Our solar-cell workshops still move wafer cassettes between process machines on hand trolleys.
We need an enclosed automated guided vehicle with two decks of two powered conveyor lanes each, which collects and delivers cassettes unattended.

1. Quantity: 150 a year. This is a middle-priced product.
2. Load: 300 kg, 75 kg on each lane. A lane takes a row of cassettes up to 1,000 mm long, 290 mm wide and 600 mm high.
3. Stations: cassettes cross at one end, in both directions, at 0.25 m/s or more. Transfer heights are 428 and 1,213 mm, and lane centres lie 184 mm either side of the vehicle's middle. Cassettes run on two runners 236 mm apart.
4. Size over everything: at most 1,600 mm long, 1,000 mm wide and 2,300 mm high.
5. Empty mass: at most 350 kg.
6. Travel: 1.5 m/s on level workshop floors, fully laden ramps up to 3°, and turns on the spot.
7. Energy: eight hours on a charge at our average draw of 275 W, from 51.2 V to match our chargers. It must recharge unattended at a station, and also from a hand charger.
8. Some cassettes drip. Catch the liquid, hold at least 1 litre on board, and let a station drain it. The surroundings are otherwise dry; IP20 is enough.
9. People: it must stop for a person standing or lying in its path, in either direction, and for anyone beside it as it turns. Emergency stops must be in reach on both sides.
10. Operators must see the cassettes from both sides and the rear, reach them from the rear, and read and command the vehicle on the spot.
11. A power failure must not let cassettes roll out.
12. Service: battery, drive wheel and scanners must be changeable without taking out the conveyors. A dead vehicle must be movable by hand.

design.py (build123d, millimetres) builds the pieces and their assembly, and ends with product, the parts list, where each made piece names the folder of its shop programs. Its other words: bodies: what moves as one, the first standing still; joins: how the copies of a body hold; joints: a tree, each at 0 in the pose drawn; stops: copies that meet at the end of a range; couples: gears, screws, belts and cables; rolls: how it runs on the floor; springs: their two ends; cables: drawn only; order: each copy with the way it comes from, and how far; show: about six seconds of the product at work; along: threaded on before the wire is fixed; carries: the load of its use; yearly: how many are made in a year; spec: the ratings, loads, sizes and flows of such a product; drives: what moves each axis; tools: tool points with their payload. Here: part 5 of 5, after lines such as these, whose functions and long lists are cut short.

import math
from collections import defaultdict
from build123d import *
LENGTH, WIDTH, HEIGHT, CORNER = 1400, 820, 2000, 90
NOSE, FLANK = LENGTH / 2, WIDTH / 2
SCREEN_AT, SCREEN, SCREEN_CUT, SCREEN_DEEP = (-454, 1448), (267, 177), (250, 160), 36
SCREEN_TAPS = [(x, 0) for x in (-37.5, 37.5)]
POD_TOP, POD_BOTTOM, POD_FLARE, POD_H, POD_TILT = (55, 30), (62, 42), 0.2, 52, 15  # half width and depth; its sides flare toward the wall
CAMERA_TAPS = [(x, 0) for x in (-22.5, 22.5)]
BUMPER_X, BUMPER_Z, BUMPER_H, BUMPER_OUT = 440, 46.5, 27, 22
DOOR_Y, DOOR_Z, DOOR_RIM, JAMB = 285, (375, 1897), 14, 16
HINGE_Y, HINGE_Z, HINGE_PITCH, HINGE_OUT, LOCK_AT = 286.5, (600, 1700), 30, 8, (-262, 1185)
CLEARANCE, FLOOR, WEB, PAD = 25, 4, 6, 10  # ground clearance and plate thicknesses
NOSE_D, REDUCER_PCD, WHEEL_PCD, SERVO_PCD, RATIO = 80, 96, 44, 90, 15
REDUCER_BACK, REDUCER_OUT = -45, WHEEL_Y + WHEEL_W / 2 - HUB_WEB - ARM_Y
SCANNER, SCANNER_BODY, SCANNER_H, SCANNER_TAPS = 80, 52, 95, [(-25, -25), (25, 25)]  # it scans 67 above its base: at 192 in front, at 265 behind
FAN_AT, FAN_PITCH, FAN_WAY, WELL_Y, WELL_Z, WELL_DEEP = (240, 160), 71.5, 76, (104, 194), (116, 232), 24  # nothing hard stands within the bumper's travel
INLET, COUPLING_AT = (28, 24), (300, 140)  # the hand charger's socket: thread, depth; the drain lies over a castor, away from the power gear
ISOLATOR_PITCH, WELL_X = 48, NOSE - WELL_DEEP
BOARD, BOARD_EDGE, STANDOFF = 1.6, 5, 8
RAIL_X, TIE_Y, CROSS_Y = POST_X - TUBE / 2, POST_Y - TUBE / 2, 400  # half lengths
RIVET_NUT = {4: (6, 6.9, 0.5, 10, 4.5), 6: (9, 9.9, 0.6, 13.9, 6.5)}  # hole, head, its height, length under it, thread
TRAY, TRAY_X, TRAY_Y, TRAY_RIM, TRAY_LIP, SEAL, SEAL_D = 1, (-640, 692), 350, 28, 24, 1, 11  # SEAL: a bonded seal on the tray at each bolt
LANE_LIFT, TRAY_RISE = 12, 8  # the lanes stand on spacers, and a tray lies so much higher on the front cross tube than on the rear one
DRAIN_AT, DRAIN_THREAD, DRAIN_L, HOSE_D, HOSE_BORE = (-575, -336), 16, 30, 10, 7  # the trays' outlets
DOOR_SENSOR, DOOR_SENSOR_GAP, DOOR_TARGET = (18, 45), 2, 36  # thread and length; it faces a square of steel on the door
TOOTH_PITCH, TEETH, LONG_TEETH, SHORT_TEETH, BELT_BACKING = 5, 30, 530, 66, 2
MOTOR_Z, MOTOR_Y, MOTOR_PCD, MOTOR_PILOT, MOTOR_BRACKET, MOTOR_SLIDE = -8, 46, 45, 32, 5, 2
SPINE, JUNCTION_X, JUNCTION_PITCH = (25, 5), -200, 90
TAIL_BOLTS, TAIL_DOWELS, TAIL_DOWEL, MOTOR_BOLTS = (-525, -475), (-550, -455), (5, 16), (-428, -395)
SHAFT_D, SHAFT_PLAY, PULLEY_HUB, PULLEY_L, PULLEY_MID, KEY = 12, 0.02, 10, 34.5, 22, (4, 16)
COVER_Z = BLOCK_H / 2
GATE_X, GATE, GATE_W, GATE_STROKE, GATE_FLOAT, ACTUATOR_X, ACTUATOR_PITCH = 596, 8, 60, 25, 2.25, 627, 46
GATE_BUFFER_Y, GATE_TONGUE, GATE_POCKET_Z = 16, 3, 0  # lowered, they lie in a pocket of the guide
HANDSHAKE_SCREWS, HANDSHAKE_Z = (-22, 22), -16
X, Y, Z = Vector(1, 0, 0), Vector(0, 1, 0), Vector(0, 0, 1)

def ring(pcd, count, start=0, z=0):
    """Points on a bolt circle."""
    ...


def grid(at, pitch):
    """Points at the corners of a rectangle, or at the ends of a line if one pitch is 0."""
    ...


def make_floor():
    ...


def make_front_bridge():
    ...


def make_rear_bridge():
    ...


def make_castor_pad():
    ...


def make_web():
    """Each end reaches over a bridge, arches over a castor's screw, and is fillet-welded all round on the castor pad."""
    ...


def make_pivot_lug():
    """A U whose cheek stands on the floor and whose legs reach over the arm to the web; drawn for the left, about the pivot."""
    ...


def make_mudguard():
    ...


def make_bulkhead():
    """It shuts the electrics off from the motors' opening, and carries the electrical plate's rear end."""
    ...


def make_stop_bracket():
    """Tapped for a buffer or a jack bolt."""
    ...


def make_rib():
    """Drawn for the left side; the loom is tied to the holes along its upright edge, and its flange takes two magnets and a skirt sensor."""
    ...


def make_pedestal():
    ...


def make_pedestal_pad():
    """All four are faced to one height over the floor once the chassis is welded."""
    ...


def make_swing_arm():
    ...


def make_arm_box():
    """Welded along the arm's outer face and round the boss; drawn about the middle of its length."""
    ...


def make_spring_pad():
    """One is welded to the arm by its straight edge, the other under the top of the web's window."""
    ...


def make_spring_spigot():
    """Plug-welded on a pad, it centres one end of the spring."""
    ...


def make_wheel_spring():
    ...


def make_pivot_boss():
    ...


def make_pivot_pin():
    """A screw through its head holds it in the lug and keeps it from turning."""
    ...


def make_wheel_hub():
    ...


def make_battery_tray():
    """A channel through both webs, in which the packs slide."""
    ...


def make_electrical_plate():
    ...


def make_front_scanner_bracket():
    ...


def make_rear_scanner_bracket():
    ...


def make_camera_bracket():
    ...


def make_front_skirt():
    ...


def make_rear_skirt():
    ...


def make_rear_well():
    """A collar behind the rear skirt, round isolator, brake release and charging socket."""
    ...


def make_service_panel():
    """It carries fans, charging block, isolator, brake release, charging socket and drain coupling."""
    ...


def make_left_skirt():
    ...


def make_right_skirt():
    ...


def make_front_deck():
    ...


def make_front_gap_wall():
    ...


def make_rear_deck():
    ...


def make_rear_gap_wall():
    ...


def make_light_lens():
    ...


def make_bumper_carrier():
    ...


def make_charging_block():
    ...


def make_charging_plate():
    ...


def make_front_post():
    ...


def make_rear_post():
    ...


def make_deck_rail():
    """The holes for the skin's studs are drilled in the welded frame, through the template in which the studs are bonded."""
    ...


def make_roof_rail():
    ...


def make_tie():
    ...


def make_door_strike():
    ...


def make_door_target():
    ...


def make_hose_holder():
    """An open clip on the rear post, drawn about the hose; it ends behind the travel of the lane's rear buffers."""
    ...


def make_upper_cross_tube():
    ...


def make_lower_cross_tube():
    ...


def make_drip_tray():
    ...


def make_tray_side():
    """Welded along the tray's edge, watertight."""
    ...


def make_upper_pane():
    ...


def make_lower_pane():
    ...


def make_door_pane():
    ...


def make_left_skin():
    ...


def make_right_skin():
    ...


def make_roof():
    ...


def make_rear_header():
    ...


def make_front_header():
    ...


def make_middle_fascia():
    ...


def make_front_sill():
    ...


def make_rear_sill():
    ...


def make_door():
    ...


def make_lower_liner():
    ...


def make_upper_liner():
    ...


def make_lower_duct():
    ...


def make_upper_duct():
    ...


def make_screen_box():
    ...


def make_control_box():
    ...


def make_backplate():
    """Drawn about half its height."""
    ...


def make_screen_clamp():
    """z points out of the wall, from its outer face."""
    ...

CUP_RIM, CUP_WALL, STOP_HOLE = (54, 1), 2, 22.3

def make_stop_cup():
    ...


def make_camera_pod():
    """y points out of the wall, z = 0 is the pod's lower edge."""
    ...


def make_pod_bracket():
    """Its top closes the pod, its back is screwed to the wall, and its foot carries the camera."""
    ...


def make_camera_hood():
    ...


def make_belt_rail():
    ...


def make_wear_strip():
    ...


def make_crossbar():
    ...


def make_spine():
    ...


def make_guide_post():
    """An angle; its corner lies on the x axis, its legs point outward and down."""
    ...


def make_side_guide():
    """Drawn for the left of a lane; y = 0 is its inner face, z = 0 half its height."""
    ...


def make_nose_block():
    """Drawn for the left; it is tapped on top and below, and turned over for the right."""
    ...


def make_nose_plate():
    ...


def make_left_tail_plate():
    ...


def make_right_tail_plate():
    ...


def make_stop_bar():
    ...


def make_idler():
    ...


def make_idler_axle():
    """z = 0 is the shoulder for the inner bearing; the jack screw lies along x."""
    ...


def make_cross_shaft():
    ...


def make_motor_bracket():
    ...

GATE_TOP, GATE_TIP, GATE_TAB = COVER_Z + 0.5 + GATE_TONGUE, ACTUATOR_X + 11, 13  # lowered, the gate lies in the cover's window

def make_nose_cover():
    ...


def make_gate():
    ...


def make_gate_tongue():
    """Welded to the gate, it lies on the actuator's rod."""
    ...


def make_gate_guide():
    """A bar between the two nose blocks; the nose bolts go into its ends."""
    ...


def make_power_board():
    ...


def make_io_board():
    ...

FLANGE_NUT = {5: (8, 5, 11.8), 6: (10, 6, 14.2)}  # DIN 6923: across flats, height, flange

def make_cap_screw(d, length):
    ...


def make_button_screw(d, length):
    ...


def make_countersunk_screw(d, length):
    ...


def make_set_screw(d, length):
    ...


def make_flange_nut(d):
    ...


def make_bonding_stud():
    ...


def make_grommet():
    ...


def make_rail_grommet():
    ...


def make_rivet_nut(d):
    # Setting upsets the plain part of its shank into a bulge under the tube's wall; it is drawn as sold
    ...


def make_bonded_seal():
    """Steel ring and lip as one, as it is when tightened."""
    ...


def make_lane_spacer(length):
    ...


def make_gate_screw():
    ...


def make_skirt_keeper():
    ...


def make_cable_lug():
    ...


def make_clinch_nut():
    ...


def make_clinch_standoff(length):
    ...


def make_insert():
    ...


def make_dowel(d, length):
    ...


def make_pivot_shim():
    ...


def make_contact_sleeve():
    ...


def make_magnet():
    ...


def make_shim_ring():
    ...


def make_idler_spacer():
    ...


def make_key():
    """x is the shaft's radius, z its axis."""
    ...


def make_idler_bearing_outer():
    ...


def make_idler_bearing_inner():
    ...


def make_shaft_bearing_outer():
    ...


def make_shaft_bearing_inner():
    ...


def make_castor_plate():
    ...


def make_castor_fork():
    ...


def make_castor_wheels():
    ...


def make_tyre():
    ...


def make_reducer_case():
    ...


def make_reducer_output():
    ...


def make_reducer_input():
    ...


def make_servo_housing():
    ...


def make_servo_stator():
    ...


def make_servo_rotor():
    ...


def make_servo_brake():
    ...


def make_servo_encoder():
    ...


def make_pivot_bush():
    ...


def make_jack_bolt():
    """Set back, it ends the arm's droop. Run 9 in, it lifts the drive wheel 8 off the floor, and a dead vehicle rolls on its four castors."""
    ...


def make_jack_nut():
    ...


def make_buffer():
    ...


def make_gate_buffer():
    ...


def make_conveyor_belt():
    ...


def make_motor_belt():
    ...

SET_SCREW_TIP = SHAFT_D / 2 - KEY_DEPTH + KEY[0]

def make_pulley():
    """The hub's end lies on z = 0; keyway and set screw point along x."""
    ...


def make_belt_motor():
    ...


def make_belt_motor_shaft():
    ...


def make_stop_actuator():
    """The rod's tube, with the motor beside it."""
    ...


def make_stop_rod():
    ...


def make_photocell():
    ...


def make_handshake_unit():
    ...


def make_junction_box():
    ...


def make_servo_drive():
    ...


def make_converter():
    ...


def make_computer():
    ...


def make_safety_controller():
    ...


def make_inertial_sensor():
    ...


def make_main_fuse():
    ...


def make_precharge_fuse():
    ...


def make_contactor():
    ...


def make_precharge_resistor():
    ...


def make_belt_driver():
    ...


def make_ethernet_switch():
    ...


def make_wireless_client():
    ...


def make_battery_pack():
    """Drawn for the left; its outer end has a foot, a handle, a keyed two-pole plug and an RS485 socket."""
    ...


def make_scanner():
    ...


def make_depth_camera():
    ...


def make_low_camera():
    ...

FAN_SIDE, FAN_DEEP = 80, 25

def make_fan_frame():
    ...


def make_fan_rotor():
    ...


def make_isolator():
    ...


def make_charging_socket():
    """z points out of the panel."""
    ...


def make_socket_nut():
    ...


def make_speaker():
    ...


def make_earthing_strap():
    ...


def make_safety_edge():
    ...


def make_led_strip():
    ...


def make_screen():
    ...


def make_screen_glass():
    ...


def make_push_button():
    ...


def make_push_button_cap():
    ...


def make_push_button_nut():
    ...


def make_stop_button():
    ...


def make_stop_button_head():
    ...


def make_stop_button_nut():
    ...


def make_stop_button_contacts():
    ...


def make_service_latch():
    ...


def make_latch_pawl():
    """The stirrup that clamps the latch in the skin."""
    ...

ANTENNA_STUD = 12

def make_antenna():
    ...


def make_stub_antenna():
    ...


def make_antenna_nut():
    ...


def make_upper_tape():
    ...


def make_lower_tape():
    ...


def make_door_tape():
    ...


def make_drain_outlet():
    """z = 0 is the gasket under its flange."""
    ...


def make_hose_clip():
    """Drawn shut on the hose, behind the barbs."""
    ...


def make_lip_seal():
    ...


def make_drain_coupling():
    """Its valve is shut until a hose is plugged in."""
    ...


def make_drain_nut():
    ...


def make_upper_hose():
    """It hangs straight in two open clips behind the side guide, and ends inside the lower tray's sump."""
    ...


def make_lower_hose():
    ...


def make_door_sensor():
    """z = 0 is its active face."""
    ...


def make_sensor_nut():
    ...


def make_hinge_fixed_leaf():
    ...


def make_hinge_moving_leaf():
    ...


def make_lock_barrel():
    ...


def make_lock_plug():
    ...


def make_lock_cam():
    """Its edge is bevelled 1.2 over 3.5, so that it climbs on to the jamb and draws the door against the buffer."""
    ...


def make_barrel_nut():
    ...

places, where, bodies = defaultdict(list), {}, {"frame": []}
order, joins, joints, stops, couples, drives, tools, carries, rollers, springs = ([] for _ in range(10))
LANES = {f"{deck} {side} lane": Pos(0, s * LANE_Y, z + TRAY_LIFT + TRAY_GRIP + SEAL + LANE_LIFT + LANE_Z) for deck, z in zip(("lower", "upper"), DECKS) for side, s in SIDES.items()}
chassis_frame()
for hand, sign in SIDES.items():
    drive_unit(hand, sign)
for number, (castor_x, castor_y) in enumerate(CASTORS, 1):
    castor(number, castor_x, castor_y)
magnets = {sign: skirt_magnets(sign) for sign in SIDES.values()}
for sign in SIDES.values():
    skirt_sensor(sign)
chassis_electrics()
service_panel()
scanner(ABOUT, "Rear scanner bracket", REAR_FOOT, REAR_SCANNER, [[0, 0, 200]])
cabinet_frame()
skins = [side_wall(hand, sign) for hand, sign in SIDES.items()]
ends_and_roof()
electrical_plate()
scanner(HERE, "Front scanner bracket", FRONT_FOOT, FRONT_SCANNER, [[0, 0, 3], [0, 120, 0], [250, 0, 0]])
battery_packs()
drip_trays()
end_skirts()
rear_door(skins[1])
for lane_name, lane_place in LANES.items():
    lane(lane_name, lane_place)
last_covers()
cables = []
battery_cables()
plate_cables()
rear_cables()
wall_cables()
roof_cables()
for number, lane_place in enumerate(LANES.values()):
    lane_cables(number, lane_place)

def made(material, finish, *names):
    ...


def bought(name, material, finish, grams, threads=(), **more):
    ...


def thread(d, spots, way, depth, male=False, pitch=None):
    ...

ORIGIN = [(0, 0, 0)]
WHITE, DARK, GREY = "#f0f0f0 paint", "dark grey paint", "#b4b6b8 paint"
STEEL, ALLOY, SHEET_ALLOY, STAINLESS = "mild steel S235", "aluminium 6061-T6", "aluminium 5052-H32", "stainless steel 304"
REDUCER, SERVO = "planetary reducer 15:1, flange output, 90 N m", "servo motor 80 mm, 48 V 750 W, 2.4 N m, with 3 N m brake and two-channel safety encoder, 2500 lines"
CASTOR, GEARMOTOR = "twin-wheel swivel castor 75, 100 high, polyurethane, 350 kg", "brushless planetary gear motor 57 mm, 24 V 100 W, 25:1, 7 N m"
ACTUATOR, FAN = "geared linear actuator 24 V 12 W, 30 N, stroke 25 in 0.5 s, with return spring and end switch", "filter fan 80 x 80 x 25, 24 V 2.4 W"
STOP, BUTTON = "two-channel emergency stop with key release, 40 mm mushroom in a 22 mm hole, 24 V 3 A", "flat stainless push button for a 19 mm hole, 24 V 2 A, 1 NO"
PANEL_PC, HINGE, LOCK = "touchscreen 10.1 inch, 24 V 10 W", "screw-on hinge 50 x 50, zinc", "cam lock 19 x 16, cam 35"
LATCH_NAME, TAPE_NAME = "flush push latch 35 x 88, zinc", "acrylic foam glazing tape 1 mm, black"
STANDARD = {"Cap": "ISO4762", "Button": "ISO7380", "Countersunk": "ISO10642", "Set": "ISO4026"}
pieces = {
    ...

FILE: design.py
    **made(STEEL, "zinc steel", "Battery tray", "Service panel", "Door target", "Front scanner bracket", "Rear scanner bracket", "Camera bracket"),
    **made("steel C45", "zinc steel", "Pivot pin", "Wheel hub"),
    **made("steel DC01", WHITE, "Front skirt", "Rear skirt", "Left skirt", "Right skirt", "Front deck", "Rear deck", "Front gap wall", "Rear gap wall", "Rear well"),
    **made("acrylic", "#7ff5ff plastic", "Light lens"),
    **made("acetal (POM)", "black plastic", "Charging block"),
    **made("copper", "nickel", "Charging plate"),
    **made(STEEL, GREY, "Front post", "Rear post", "Deck rail", "Roof rail", "Tie", "Door strike", "Hose holder", "Lower cross tube", "Upper cross tube"),
    **made(SHEET_ALLOY, WHITE, "Left skin", "Right skin", "Roof", "Front header", "Rear header", "Middle fascia", "Front sill", "Rear sill", "Door", "Camera pod", "Pod bracket"),
    **made(SHEET_ALLOY, "#d2d2d2 paint", "Lower liner", "Upper liner", "Lower duct", "Upper duct", "Screen box", "Control box"),
    **made(SHEET_ALLOY, "aluminium", "Electrical plate", "Backplate", "Bumper carrier", "Screen clamp"),
    **made("PC", "#14160f smoked glass", "Upper pane", "Lower pane", "Door pane"),
    **made("PA12", "#9a9a9a paint", "Camera hood"),
    **made(ALLOY, "#3c3c3c anodised aluminium", "Stop cup"),
    **made(STAINLESS, "stainless steel", "Drip tray", "Tray side", "Nose cover", "Gate", "Gate tongue", "Motor bracket"),
    **made("aluminium 6063-T6", "aluminium", "Belt rail", "Guide post"),
    **made(ALLOY, "aluminium", "Crossbar", "Spine", "Nose block", "Gate guide", "Nose plate", "Left tail plate", "Right tail plate", "Stop bar", "Idler"),
    **made("HDPE", "white plastic", "Wear strip", "Side guide"),
    **made("stainless steel 303", "stainless steel", "Idler axle"),
    **made("stainless steel 420", "stainless steel", "Cross shaft"),
    **made("FR4", "green", "Power board", "IO board"),
    **{name: {"bought": f"{STANDARD[name.split()[0]]} {name.split()[-1]}"} for name in places if " screw M" in name},
    "Dowel": {"bought": "ISO2338 8x20"},
    "Tail dowel": {"bought": "ISO2338 5x16"},
    "Jack bolt": {"bought": "ISO4017 M10x60"},
    "Jack nut": {"bought": "ISO4032 M10"},
    "Clinch nut": {"bought": "CLINCH M4"},
    "Clinch standoff": {"bought": "STANDOFF M3x8"},
    "Insert": {"bought": "INSERT M4x8"},
    "Idler bearing outer": {"bought": "BEARING 698"},
    "Idler bearing inner": {"bought": "BEARING 698"},
    "Shaft bearing outer": {"bought": "BEARING 6001"},
    "Shaft bearing inner": {"bought": "BEARING 6001"},
    **{f"Flange nut M{d}": bought(f"serrated flange nut M{d}, DIN 6923", "steel", "zinc steel", {5: 1.8, 6: 3.3}[d], thread(d, ORIGIN, Z, FLANGE_NUT[d][1])) for d in FLANGE_NUT},
    "Bonding stud": bought("bonding stud M6 x 12 on a 23 mm head", "zinc steel", "zinc steel", 5.5, thread(6, [(0, 0, 2)], Z, 10, True)),
    "Grommet": bought("push-in rubber grommet for a 12 mm hole in 1.5 mm, bore 6", "rubber", "black rubber", 1),
    "Rail grommet": bought("rubber sleeve grommet for a 20 mm hole, 30 long, bore 12", "rubber", "black rubber", 8),
    **{f"Rivet nut M{d}": bought(f"blind rivet nut M{d}, reduced head, sheet 0.5-3, steel", "zinc steel", "zinc steel", {4: 1.1, 6: 3.4}[d], thread(d, [(0, 0, threaded - length)], -Z, threaded)) for d, (*_, length, threaded) in RIVET_NUT.items()},
    "Bonded seal": bought("bonded seal M6, 6.7 x 11 x 1, nitrile, 400 bar", "zinc steel", "zinc steel", 0.35),
    "Gate screw": bought("low-head shoulder screw 5 x 3.1, M4", STAINLESS, "stainless steel", 1.8, thread(4, ORIGIN, -Z, 7, True)),
    "Skirt keeper": bought("low-head shoulder screw 5 x 1.7, M4", STAINLESS, "stainless steel", 1.4, thread(4, ORIGIN, -Z, FLOOR, True)),
    **{name: bought(f"spacer sleeve 6.4 x {SEAL_D} x {name.split()[1]}", STAINLESS, "stainless steel", int(name.split()[1]) / 2) for name in places if name.startswith("Spacer")},
    "Cable lug": bought("angled cable lug 10 mm2, M5", "copper", "tin", 4.5),
    "Shim ring": bought("shim ring 8 x 11 x 1", STAINLESS, "stainless steel", 0.4),
    "Idler spacer": bought("spacer sleeve 8 x 11 x 11", STAINLESS, "stainless steel", 3.8),
    "Key": bought("parallel key DIN 6885 A 4 x 4 x 16", "steel C45", "steel", 1.9),
    "Pivot shim": bought("shim ring DIN 988 20 x 28 x 2", "steel", "steel", 4.7),
    "Contact sleeve": bought("spacer 5.3 x 10 x 30, tinned copper", "copper", "tin", 15),
    "Magnet": bought("neodymium pot magnet 20 x 6 with M5 stud, 130 N", "zinc steel", "nickel", 16, thread(5, ORIGIN, -Z, 10, True)),
    **{f"{kind} hose": bought(f"silicone hose 7 x 10, cut to length for the {kind.lower()} tray", "silicone", "#c8ccd0 rubber", grams, tube=HOSE_D) for kind, grams in (("Upper", 35), ("Lower", 11))},
    "Pivot bush": bought("flanged plain bush 20 x 23 x 16.5, flange 30, plastic, bore E10 once pressed in", "filled pa6 with solid lubricant", "dark grey plastic", 3),
    "Buffer": bought("rubber buffer 20 x 20 with M6 stud", "rubber", "black rubber", 14, thread(6, ORIGIN, -Z, 10, True)),
    "Gate buffer": bought("rubber buffer 20 x 20, 80 N/mm, with M6 x 8 stud", "rubber", "black rubber", 13, thread(6, ORIGIN, -Z, GATE, True)),
    "Hose clip": bought("open ear clip for 10 mm hose, band 6 x 0.6", STAINLESS, "stainless steel", 1.5),
    "Lip seal": bought("self-adhesive EPDM foam strip 6 x 8", "foam", "black rubber", 4),
    "Castor plate": bought(CASTOR, "zinc steel", "zinc steel", 480),
    "Castor fork": bought(CASTOR, "zinc steel", "zinc steel", 460),
    "Castor wheels": bought(CASTOR, "polyurethane on nylon", "#c8642d plastic", 320),
    "Tyre": bought("polyurethane tread ring 160 x 50, bore 130, for bonding", "polyurethane", "#c8642d plastic", 520),
    "Reducer case": bought(REDUCER, "steel", "black paint", 1900, thread(6, ring(REDUCER_PCD, 6, 30), -Z, 8) + thread(6, ring(SERVO_PCD, 4, 45, REDUCER_BACK), Z, 14)),
    "Reducer output": bought(REDUCER, "steel", "steel", 1200, thread(6, ring(WHEEL_PCD, 6, 0, REDUCER_OUT), -Z, 14)),
    "Reducer input": bought(REDUCER, "steel", "steel", 320),
    "Servo housing": bought(SERVO, "aluminium", "black paint", 800),
    "Servo stator": bought(SERVO, "copper windings on electrical steel", "copper", 1150),
    "Servo rotor": bought(SERVO, "steel", "steel", 900),
    "Servo brake": bought(SERVO, "steel", "blackened steel", 650),
    "Servo encoder": bought(SERVO, "pa6", "red plastic", 120),
    "Conveyor belt": bought(f"timing belt T5, 20 wide, endless, {LONG_TEETH} nylon-faced teeth, with 2 mm green backing", "rubber", "#4ba82a rubber", 230, flexible=True),
    "Motor belt": bought(f"timing belt T5, 20 wide, endless, {SHORT_TEETH} teeth", "rubber", "black rubber", 16, flexible=True),
    "Pulley": bought("timing pulley T5, 30 teeth, 20 mm belt, bore 12, keyway", "aluminium 6061", "aluminium", 118, thread(5, [(SET_SCREW_TIP + 0.3, 0, PULLEY_HUB / 2)], X, 9)),
    "Belt motor": bought(GEARMOTOR, "steel", "black paint", 1400, thread(4, ring(MOTOR_PCD, 4, 45), -Z, 9)),
    "Belt motor shaft": bought(GEARMOTOR, "steel", "steel", 150),
    "Stop actuator": bought(ACTUATOR, "aluminium", "black paint", 150, thread(4, [(0, s * ACTUATOR_PITCH / 2, 0) for s in (-1, 1)], -Z, 7)),
    "Stop rod": bought(ACTUATOR, "steel", "steel", 45, thread(4, [(0, 0, GATE_TOP - GATE_TONGUE - COVER_Z)], -Z, 10)),
    "Photocell": bought("diffuse photocell 24 V 0.5 W, PNP, M8 plug", "pbt", "black plastic", 15),
    "Handshake unit": bought("infrared handshake unit 24 V 2 W, all 8 + 8 signals over RS-485, M8 plug", "abs", "black plastic", 90, thread(3, [(0, y, HANDSHAKE_Z) for y in HANDSHAKE_SCREWS], -X, 8)),
    "Junction box": bought("sensor junction box, 6 x M8, IP67", "pbt", "grey plastic", 90, thread(4, [(s * JUNCTION_PITCH / 2, 0, 0) for s in (-1, 1)], -Z, 9)),
    "Battery pack": bought("slide-in LiFePO4 battery pack 51.2 V 27 Ah, 50 A, with protection board and thermistor, which a charger wakes", "steel case", "blue paint", 14100),
    "Servo drive": bought("dual servo drive 48 V, 2 x 20 A, 60 A peak, CANopen, 24 V logic supply, safe stop 1 and torque off, brake outputs with release input", "aluminium", "black paint", 1300),
    "Converter": bought("DC-DC converter 48 V to 24 V, 20 A, with input fuse and enable", "aluminium", "aluminium", 320),
    "Computer": bought("fanless vehicle computer 24 V 45 W", "aluminium", "dark grey paint", 1400),
    "Safety controller": bought("safety controller 24 V 6 W, two channels, with speed monitor for two encoders", "pc", "yellow plastic", 380),
    "Inertial sensor": bought("inertial sensor 5 V 0.3 W", "aluminium", "orange paint", 50),
    "Main fuse": bought("fuse holder with slow 63 A 80 V fuse", "pa6", "black plastic", 110),
    "Precharge fuse": bought("two-pole fuse holder with slow 2 A 80 V fuses", "pa6", "black plastic", 45),
    "Contactor": bought("sealed DC contactor 100 A with mirror contact, coil 24 V 3 W", "pa6", "black plastic", 190),
    "Precharge resistor": bought("aluminium-clad resistor 47 ohm 50 W", "aluminium", "gold", 35),
    "Belt driver": bought("brushless motor driver 24 V 10 A, CANopen", "aluminium", "black paint", 150),
    "Ethernet switch": bought("Ethernet switch, 5 ports with PoE, 24 V 20 W", "steel", "blue paint", 220),
    "Wireless client": bought("WLAN and 5G client, PoE 8 W", "aluminium", "grey paint", 260),
    "Scanner": bought("safety laser scanner 80 x 80 x 95, 270 degrees, PL d, 24 V 6 W", "aluminium", "black plastic", 800, thread(4, [(u, v, 0) for u, v in SCANNER_TAPS], Z, 9)),
    "Depth camera": bought("depth camera 110 x 28, PoE 4 W", "aluminium", "black paint", 110, thread(4, [(u, v, 0) for u, v in CAMERA_TAPS], Z, 8)),
    "Low camera": bought("depth camera 84 x 28, USB 3 W", "aluminium", "black paint", 80, thread(4, [(u, v, 0) for u, v in CAMERA_TAPS], Z, 8)),
    "Fan frame": bought(FAN, "pbt", "black plastic", 55, thread(4, [(u, v, 0) for u, v in grid((0, 0), (FAN_PITCH, FAN_PITCH))], Z, FAN_DEEP)),
    "Fan rotor": bought(FAN, "pbt", "dark grey plastic", 30),
    "Isolator": bought("battery isolator switch 100 A 60 V", "pa6", "red plastic", 160, thread(4, [(s * ISOLATOR_PITCH / 2, 0, 0) for s in (-1, 1)], Z, 8)),
    "Charging socket": bought("keyed touch-proof two-pole panel socket M28, 80 V 65 A", "pa6", "black plastic", 40, thread(INLET[0], ORIGIN, -Z, INLET[1], True, 1.5)),
    "Socket nut": bought("panel nut M28 x 1.5", "nickel brass", "nickel", 11, thread(INLET[0], ORIGIN, Z, 5, pitch=1.5)),
    "Speaker": bought("loudspeaker 66 x 66 x 35, 8 ohm 5 W", "zinc steel", "blackened steel", 138),
    "Earthing strap": bought("conductive rubber drag strap", "rubber", "black rubber", 5),
    "Safety edge": bought("rubber safety edge 27 x 22 with 8.2 kohm contact strip, formed to shape", "rubber", "black rubber", 550),
    "LED strip": bought("side-bending RGB LED strip with DMX input, potted in polyurethane, 24 V 3 W", "polyurethane", "#7ff5ff plastic", 12),
    "Screen": bought(PANEL_PC, "abs", "black plastic", 950, thread(4, [(u, v, -SCREEN_DEEP) for u, v in SCREEN_TAPS], Z, 9)),
    "Screen glass": bought(PANEL_PC, "glass", "#33465e paint", 60),
    "Push button": bought(BUTTON, STAINLESS, "stainless steel", 22, thread(19, ORIGIN, -Z, 16, True, 1)),
    "Push button cap": bought(BUTTON, STAINLESS, "stainless steel", 4),
    "Push button nut": bought(BUTTON, "nickel brass", "nickel", 4, thread(19, ORIGIN, Z, 3, pitch=1)),
    "Stop button": bought(STOP, "pa6", "black plastic", 14, thread(22, [(0, 0, -0.5)], -Z, 12.5, True, 1.5)),
    "Stop button head": bought(STOP, "pa6", "#b5121b plastic", 14),
    "Stop button nut": bought(STOP, "pa6", "grey plastic", 4, thread(22, [(0, 0, -CUP_WALL)], -Z, 6, pitch=1.5)),
    "Stop button contacts": bought(STOP, "pa6", "grey plastic", 28),
    "Service latch": bought(LATCH_NAME, "zinc", "#808285 paint", 150, thread(5, [(0, 0, TIE_Y - FLANK)], Z, 12)),
    "Latch pawl": bought(LATCH_NAME, "zinc steel", "zinc steel", 70),
    "Antenna": bought("WLAN whip antenna 82 mm, M10 bulkhead", "tpe on brass", "dark grey plastic", 22, thread(10, ORIGIN, -Z, ANTENNA_STUD, True, 1)),
    "Stub antenna": bought("5G stub antenna 63 mm, M10 bulkhead", "tpe on brass", "dark grey plastic", 26, thread(10, ORIGIN, -Z, ANTENNA_STUD, True, 1)),
    "Antenna nut": bought("panel nut M10 x 1", "nickel brass", "nickel", 2, thread(10, ORIGIN, Z, 3, pitch=1)),
    **{f"{kind} tape": bought(f"{TAPE_NAME}, laid round the {kind.lower()} window", "foam", "black rubber", 20) for kind in ("Upper", "Lower", "Door")},
    "Drain outlet": bought("tank outlet M16 x 1 with gasket, barbed for 7 mm hose", STAINLESS, "stainless steel", 20, thread(DRAIN_THREAD, ORIGIN, -Z, 10, True, 1)),
    "Drain coupling": bought("self-closing panel coupling M16 x 1, barbed for 7 mm hose", STAINLESS, "stainless steel", 45, thread(DRAIN_THREAD, ORIGIN, -Z, 10, True, 1)),
    "Drain nut": bought("panel nut M16 x 1", STAINLESS, "stainless steel", 4.5, thread(DRAIN_THREAD, ORIGIN, Z, 4, pitch=1)),
    **{f"{guard} sensor": bought(f"inductive safety sensor M18 for the {guard.lower()}, 4 mm assured on steel, 24 V 0.5 W, two channels", "nickel brass", "nickel", 45, thread(DOOR_SENSOR[0], ORIGIN, -Z, DOOR_SENSOR[1], True, 1)) for guard in ("Door", "Skirt")},
    "Sensor nut": bought("panel nut M18 x 1", "nickel brass", "nickel", 8, thread(DOOR_SENSOR[0], ORIGIN, Z, 4, pitch=1)),
    "Hinge fixed leaf": bought(HINGE, "zinc", "black paint", 62, thread(5, [(-HINGE_PITCH / 2, k * HINGE_PITCH / 2, 0) for k in (-1, 1)], Z, 7.5)),
    "Hinge moving leaf": bought(HINGE, "zinc", "black paint", 55, thread(5, [(HINGE_PITCH / 2, k * HINGE_PITCH / 2, 0) for k in (-1, 1)], Z, 7.5)),
    "Lock barrel": bought(LOCK, "zinc die-cast", "chrome", 18, thread(19, ORIGIN, -Z, JAMB, True, 1)),
    "Lock plug": bought(LOCK, "zinc die-cast", "chrome", 13),

    "Lock cam": bought(LOCK, "zinc steel", "zinc steel", 10),
    "Barrel nut": bought(LOCK, "zinc steel", "zinc steel", 3, thread(19, ORIGIN, Z, 3, pitch=1)),
}


def placed(name, piece):
    return [place * piece for place in places[name]]


if __name__ == "__main__":
    assembly = Compound(children=[
        *placed("Floor", make_floor()),  # Floor
        *placed("Front bridge", make_front_bridge()),  # Front bridge
        *placed("Rear bridge", make_rear_bridge()),  # Rear bridge
        *placed("Castor pad", make_castor_pad()),  # Castor pad
        *placed("Web", make_web()),  # Web
        *placed("Pivot lug", make_pivot_lug()),  # Pivot lug
        *placed("Stop bracket", make_stop_bracket()),  # Stop bracket
        *placed("Rib", make_rib()),  # Rib
        *placed("Pedestal", make_pedestal()),  # Pedestal
        *placed("Pedestal pad", make_pedestal_pad()),  # Pedestal pad
        *placed("Swing arm", make_swing_arm()),  # Swing arm
        *placed("Pivot boss", make_pivot_boss()),  # Pivot boss
        *placed("Arm box", make_arm_box()),  # Arm box
        *placed("Spring pad", make_spring_pad()),  # Spring pad
        *placed("Spring spigot", make_spring_spigot()),  # Spring spigot
        *placed("Mudguard", make_mudguard()),  # Mudguard
        *placed("Bulkhead", make_bulkhead()),  # Bulkhead
        *placed("Wheel spring", make_wheel_spring()),  # Wheel spring
        *placed("Battery tray", make_battery_tray()),  # Battery tray
        *placed("Service panel", make_service_panel()),  # Service panel
        *placed("Door target", make_door_target()),  # Door target
        *placed("Front scanner bracket", make_front_scanner_bracket()),  # Front scanner bracket
        *placed("Rear scanner bracket", make_rear_scanner_bracket()),  # Rear scanner bracket
        *placed("Camera bracket", make_camera_bracket()),  # Camera bracket
        *placed("Pivot pin", make_pivot_pin()),  # Pivot pin
        *placed("Wheel hub", make_wheel_hub()),  # Wheel hub
        *placed("Front skirt", make_front_skirt()),  # Front skirt
        *placed("Rear skirt", make_rear_skirt()),  # Rear skirt
        *placed("Left skirt", make_left_skirt()),  # Left skirt
        *placed("Right skirt", make_right_skirt()),  # Right skirt
        *placed("Front deck", make_front_deck()),  # Front deck
        *placed("Rear deck", make_rear_deck()),  # Rear deck
        *placed("Front gap wall", make_front_gap_wall()),  # Front gap wall
        *placed("Rear gap wall", make_rear_gap_wall()),  # Rear gap wall
        *placed("Rear well", make_rear_well()),  # Rear well
        *placed("Light lens", make_light_lens()),  # Light lens
        *placed("Charging block", make_charging_block()),  # Charging block
        *placed("Charging plate", make_charging_plate()),  # Charging plate
        *placed("Front post", make_front_post()),  # Front post
        *placed("Rear post", make_rear_post()),  # Rear post
        *placed("Deck rail", make_deck_rail()),  # Deck rail
        *placed("Roof rail", make_roof_rail()),  # Roof rail
        *placed("Tie", make_tie()),  # Tie
        *placed("Door strike", make_door_strike()),  # Door strike
        *placed("Hose holder", make_hose_holder()),  # Hose holder
        *placed("Lower cross tube", make_lower_cross_tube()),  # Lower cross tube
        *placed("Upper cross tube", make_upper_cross_tube()),  # Upper cross tube
        *placed("Left skin", make_left_skin()),  # Left skin
        *placed("Right skin", make_right_skin()),  # Right skin
        *placed("Roof", make_roof()),  # Roof
        *placed("Front header", make_front_header()),  # Front header
        *placed("Rear header", make_rear_header()),  # Rear header
        *placed("Middle fascia", make_middle_fascia()),  # Middle fascia
        *placed("Front sill", make_front_sill()),  # Front sill
        *placed("Rear sill", make_rear_sill()),  # Rear sill
        *placed("Door", make_door()),  # Door
        *placed("Camera pod", make_camera_pod()),  # Camera pod
        *placed("Pod bracket", make_pod_bracket()),  # Pod bracket
        *placed("Lower liner", make_lower_liner()),  # Lower liner
        *placed("Upper liner", make_upper_liner()),  # Upper liner
        *placed("Lower duct", make_lower_duct()),  # Lower duct
        *placed("Upper duct", make_upper_duct()),  # Upper duct
        *placed("Screen box", make_screen_box()),  # Screen box
        *placed("Control box", make_control_box()),  # Control box
        *placed("Backplate", make_backplate()),  # Backplate
        *placed("Electrical plate", make_electrical_plate()),  # Electrical plate
        *placed("Bumper carrier", make_bumper_carrier()),  # Bumper carrier
        *placed("Screen clamp", make_screen_clamp()),  # Screen clamp
        *placed("Upper pane", make_upper_pane()),  # Upper pane
        *placed("Lower pane", make_lower_pane()),  # Lower pane
        *placed("Door pane", make_door_pane()),  # Door pane
        *placed("Camera hood", make_camera_hood()),  # Camera hood
        *placed("Stop cup", make_stop_cup()),  # Stop cup
        *placed("Drip tray", make_drip_tray()),  # Drip tray
        *placed("Tray side", make_tray_side()),  # Tray side
        *placed("Nose cover", make_nose_cover()),  # Nose cover
        *placed("Gate", make_gate()),  # Gate
        *placed("Gate tongue", make_gate_tongue()),  # Gate tongue
        *placed("Motor bracket", make_motor_bracket()),  # Motor bracket
        *placed("Belt rail", make_belt_rail()),  # Belt rail
        *placed("Guide post", make_guide_post()),  # Guide post
        *placed("Crossbar", make_crossbar()),  # Crossbar
        *placed("Spine", make_spine()),  # Spine
        *placed("Nose block", make_nose_block()),  # Nose block
        *placed("Gate guide", make_gate_guide()),  # Gate guide
        *placed("Nose plate", make_nose_plate()),  # Nose plate
        *placed("Left tail plate", make_left_tail_plate()),  # Left tail plate
        *placed("Right tail plate", make_right_tail_plate()),  # Right tail plate
        *placed("Stop bar", make_stop_bar()),  # Stop bar
        *placed("Idler", make_idler()),  # Idler
        *placed("Wear strip", make_wear_strip()),  # Wear strip
        *placed("Side guide", make_side_guide()),  # Side guide
        *placed("Idler axle", make_idler_axle()),  # Idler axle
        *placed("Cross shaft", make_cross_shaft()),  # Cross shaft
        *placed("Power board", make_power_board()),  # Power board
        *placed("IO board", make_io_board()),  # IO board
        *placed("Cap screw M8x20", make_cap_screw(8, 20)),  # Cap screw M8x20
        *placed("Cap screw M6x16", make_cap_screw(6, 16)),  # Cap screw M6x16
        *placed("Cap screw M6x20", make_cap_screw(6, 20)),  # Cap screw M6x20
        *placed("Cap screw M4x8", make_cap_screw(4, 8)),  # Cap screw M4x8
        *placed("Button screw M3x6", make_button_screw(3, 6)),  # Button screw M3x6
        *placed("Button screw M4x6", make_button_screw(4, 6)),  # Button screw M4x6
        *placed("Cap screw M4x10", make_cap_screw(4, 10)),  # Cap screw M4x10
        *placed("Button screw M4x12", make_button_screw(4, 12)),  # Button screw M4x12
        *placed("Button screw M4x8", make_button_screw(4, 8)),  # Button screw M4x8
        *placed("Countersunk screw M5x40", make_countersunk_screw(5, 40)),  # Countersunk screw M5x40
        *placed("Countersunk screw M4x30", make_countersunk_screw(4, 30)),  # Countersunk screw M4x30
        *placed("Cap screw M10x12", make_cap_screw(10, 12)),  # Cap screw M10x12
        *placed("Button screw M5x12", make_button_screw(5, 12)),  # Button screw M5x12
        *placed("Button screw M4x16", make_button_screw(4, 16)),  # Button screw M4x16
        *placed("Button screw M5x8", make_button_screw(5, 8)),  # Button screw M5x8
        *placed("Cap screw M3x20", make_cap_screw(3, 20)),  # Cap screw M3x20
        *placed("Countersunk screw M5x12", make_countersunk_screw(5, 12)),  # Countersunk screw M5x12
        *placed("Cap screw M6x45", make_cap_screw(6, 45)),  # Cap screw M6x45
        *placed("Cap screw M6x40", make_cap_screw(6, 40)),  # Cap screw M6x40
        *placed("Countersunk screw M4x12", make_countersunk_screw(4, 12)),  # Countersunk screw M4x12
        *placed("Cap screw M6x90", make_cap_screw(6, 90)),  # Cap screw M6x90
        *placed("Button screw M5x16", make_button_screw(5, 16)),  # Button screw M5x16
        *placed("Cap screw M4x30", make_cap_screw(4, 30)),  # Cap screw M4x30
        *placed("Set screw M4x20", make_set_screw(4, 20)),  # Set screw M4x20
        *placed("Set screw M5x8", make_set_screw(5, 8)),  # Set screw M5x8
        *placed("Cap screw M4x12", make_cap_screw(4, 12)),  # Cap screw M4x12
        *placed("Button screw M3x8", make_button_screw(3, 8)),  # Button screw M3x8
        *placed("Cap screw M5x35", make_cap_screw(5, 35)),  # Cap screw M5x35
        *placed("Button screw M5x30", make_button_screw(5, 30)),  # Button screw M5x30
        *placed("Cap screw M6x80", make_cap_screw(6, 80)),  # Cap screw M6x80
        *placed("Cap screw M6x30", make_cap_screw(6, 30)),  # Cap screw M6x30
        *placed("Cap screw M5x10", make_cap_screw(5, 10)),  # Cap screw M5x10
        *placed("Cap screw M3x16", make_cap_screw(3, 16)),  # Cap screw M3x16
        *placed("Countersunk screw M5x45", make_countersunk_screw(5, 45)),  # Countersunk screw M5x45
        *placed("Jack bolt", make_jack_bolt()),  # Jack bolt
        *placed("Jack nut", make_jack_nut()),  # Jack nut
        *placed("Dowel", make_dowel(8, 20)),  # Dowel
        *placed("Tail dowel", make_dowel(*TAIL_DOWEL)),  # Tail dowel
        *placed("Clinch nut", make_clinch_nut()),  # Clinch nut
        *placed("Clinch standoff", make_clinch_standoff(STANDOFF)),  # Clinch standoff
        *placed("Insert", make_insert()),  # Insert
        *placed("Idler bearing outer", make_idler_bearing_outer()),  # Idler bearing outer
        *placed("Idler bearing inner", make_idler_bearing_inner()),  # Idler bearing inner
        *placed("Shaft bearing outer", make_shaft_bearing_outer()),  # Shaft bearing outer
        *placed("Shaft bearing inner", make_shaft_bearing_inner()),  # Shaft bearing inner
        *placed("Flange nut M5", make_flange_nut(5)),  # Flange nut M5
        *placed("Flange nut M6", make_flange_nut(6)),  # Flange nut M6
        *placed("Bonding stud", make_bonding_stud()),  # Bonding stud
        *placed("Grommet", make_grommet()),  # Grommet
        *placed("Rail grommet", make_rail_grommet()),  # Rail grommet
        *placed("Rivet nut M4", make_rivet_nut(4)),  # Rivet nut M4
        *placed("Rivet nut M6", make_rivet_nut(6)),  # Rivet nut M6
        *placed("Bonded seal", make_bonded_seal()),  # Bonded seal
        *placed("Gate screw", make_gate_screw()),  # Gate screw
        *placed("Skirt keeper", make_skirt_keeper()),  # Skirt keeper
        *placed("Spacer 4", make_lane_spacer(LANE_LIFT - TRAY_RISE)),  # Spacer 4
        *placed("Spacer 8", make_lane_spacer(TRAY_RISE)),  # Spacer 8
        *placed("Spacer 12", make_lane_spacer(LANE_LIFT)),  # Spacer 12
        *placed("Cable lug", make_cable_lug()),  # Cable lug
        *placed("Shim ring", make_shim_ring()),  # Shim ring
        *placed("Pivot shim", make_pivot_shim()),  # Pivot shim
        *placed("Contact sleeve", make_contact_sleeve()),  # Contact sleeve
        *placed("Magnet", make_magnet()),  # Magnet
        *placed("Idler spacer", make_idler_spacer()),  # Idler spacer
        *placed("Key", make_key()),  # Key
        *placed("Pivot bush", make_pivot_bush()),  # Pivot bush
        *placed("Buffer", make_buffer()),  # Buffer
        *placed("Gate buffer", make_gate_buffer()),  # Gate buffer
        *placed("Castor plate", make_castor_plate()),  # Castor plate
        *placed("Castor fork", make_castor_fork()),  # Castor fork
        *placed("Castor wheels", make_castor_wheels()),  # Castor wheels
        *placed("Tyre", make_tyre()),  # Tyre
        *placed("Reducer case", make_reducer_case()),  # Reducer case
        *placed("Reducer output", make_reducer_output()),  # Reducer output
        *placed("Reducer input", make_reducer_input()),  # Reducer input
        *placed("Servo housing", make_servo_housing()),  # Servo housing
        *placed("Servo stator", make_servo_stator()),  # Servo stator
        *placed("Servo rotor", make_servo_rotor()),  # Servo rotor
        *placed("Servo brake", make_servo_brake()),  # Servo brake
        *placed("Servo encoder", make_servo_encoder()),  # Servo encoder
        *placed("Conveyor belt", make_conveyor_belt()),  # Conveyor belt
        *placed("Motor belt", make_motor_belt()),  # Motor belt
        *placed("Pulley", make_pulley()),  # Pulley
        *placed("Belt motor", make_belt_motor()),  # Belt motor
        *placed("Belt motor shaft", make_belt_motor_shaft()),  # Belt motor shaft
        *placed("Stop actuator", make_stop_actuator()),  # Stop actuator
        *placed("Stop rod", make_stop_rod()),  # Stop rod
        *placed("Photocell", make_photocell()),  # Photocell
        *placed("Handshake unit", make_handshake_unit()),  # Handshake unit
        *placed("Junction box", make_junction_box()),  # Junction box
        *placed("Battery pack", make_battery_pack()),  # Battery pack
        *placed("Servo drive", make_servo_drive()),  # Servo drive
        *placed("Converter", make_converter()),  # Converter
        *placed("Computer", make_computer()),  # Computer
        *placed("Safety controller", make_safety_controller()),  # Safety controller
        *placed("Inertial sensor", make_inertial_sensor()),  # Inertial sensor
        *placed("Main fuse", make_main_fuse()),  # Main fuse
        *placed("Precharge fuse", make_precharge_fuse()),  # Precharge fuse
        *placed("Contactor", make_contactor()),  # Contactor
        *placed("Precharge resistor", make_precharge_resistor()),  # Precharge resistor
        *placed("Belt driver", make_belt_driver()),  # Belt driver
        *placed("Ethernet switch", make_ethernet_switch()),  # Ethernet switch
        *placed("Wireless client", make_wireless_client()),  # Wireless client
        *placed("Scanner", make_scanner()),  # Scanner
        *placed("Depth camera", make_depth_camera()),  # Depth camera
        *placed("Low camera", make_low_camera()),  # Low camera
        *placed("Fan frame", make_fan_frame()),  # Fan frame
        *placed("Fan rotor", make_fan_rotor()),  # Fan rotor
        *placed("Isolator", make_isolator()),  # Isolator
        *placed("Charging socket", make_charging_socket()),  # Charging socket
        *placed("Socket nut", make_socket_nut()),  # Socket nut
        *placed("Speaker", make_speaker()),  # Speaker
        *placed("Earthing strap", make_earthing_strap()),  # Earthing strap
        *placed("Safety edge", make_safety_edge()),  # Safety edge
        *placed("LED strip", make_led_strip()),  # LED strip
        *placed("Screen", make_screen()),  # Screen
        *placed("Screen glass", make_screen_glass()),  # Screen glass
        *placed("Push button", make_push_button()),  # Push button
        *placed("Push button cap", make_push_button_cap()),  # Push button cap
        *placed("Push button nut", make_push_button_nut()),  # Push button nut
        *placed("Stop button", make_stop_button()),  # Stop button
        *placed("Stop button head", make_stop_button_head()),  # Stop button head
        *placed("Stop button nut", make_stop_button_nut()),  # Stop button nut
        *placed("Stop button contacts", make_stop_button_contacts()),  # Stop button contacts
        *placed("Service latch", make_service_latch()),  # Service latch
        *placed("Latch pawl", make_latch_pawl()),  # Latch pawl
        *placed("Antenna", make_antenna()),  # Antenna
        *placed("Stub antenna", make_stub_antenna()),  # Stub antenna
        *placed("Antenna nut", make_antenna_nut()),  # Antenna nut
        *placed("Upper tape", make_upper_tape()),  # Upper tape
        *placed("Lower tape", make_lower_tape()),  # Lower tape
        *placed("Door tape", make_door_tape()),  # Door tape
        *placed("Drain outlet", make_drain_outlet()),  # Drain outlet
        *placed("Drain coupling", make_drain_coupling()),  # Drain coupling
        *placed("Drain nut", make_drain_nut()),  # Drain nut
        *placed("Upper hose", make_upper_hose()),  # Upper hose
        *placed("Lower hose", make_lower_hose()),  # Lower hose
        *placed("Hose clip", make_hose_clip()),  # Hose clip
        *placed("Lip seal", make_lip_seal()),  # Lip seal
        *placed("Door sensor", make_door_sensor()),  # Door sensor
        *placed("Skirt sensor", make_door_sensor()),  # Skirt sensor
        *placed("Sensor nut", make_sensor_nut()),  # Sensor nut
        *placed("Hinge fixed leaf", make_hinge_fixed_leaf()),  # Hinge fixed leaf
        *placed("Hinge moving leaf", make_hinge_moving_leaf()),  # Hinge moving leaf
        *placed("Lock barrel", make_lock_barrel()),  # Lock barrel
        *placed("Lock plug", make_lock_plug()),  # Lock plug
        *placed("Lock cam", make_lock_cam()),  # Lock cam
        *placed("Barrel nut", make_barrel_nut()),  # Barrel nut
    ])

GATES = [f"{name} stop" for name in LANES]
product = {
    "name": "Enclosed two-deck cassette transport AGV",
    "yearly": 150,
    "pieces": pieces,
    "bodies": bodies,
    "joins": joins,
    "joints": joints,
    "stops": stops,
    "couples": couples,
    "springs": springs,
    "drives": drives,
    "tools": tools,
    "carries": carries,
    "rolls": {"along": [1, 0, 0], "wheels": rollers},
    "cables": cables,
    "order": order,
    "show": [
        {"move": {gate: GATE_STROKE for gate in GATES}, "seconds": 0.5},
        {"move": {"roll": 700}, "seconds": 1.5},
        {"move": {gate: 0 for gate in GATES}, "seconds": 0.5},
        {"move": {name: 1440 if "upper" in name else -1440 for name in LANES}, "seconds": 2, "steady": True},
        {"move": {gate: GATE_STROKE for gate in GATES}, "seconds": 0.5},
        {"move": {"roll": 0}, "seconds": 1.5},
    ],
    "spec": {"size": [LENGTH + 2 * BUMPER_OUT, WIDTH + 2 * POD_BOTTOM[1], HEIGHT + 82], "grams": 280000, "volts": 51.2, "watts": 275, "run_hours": 8, "ip": 20},
}
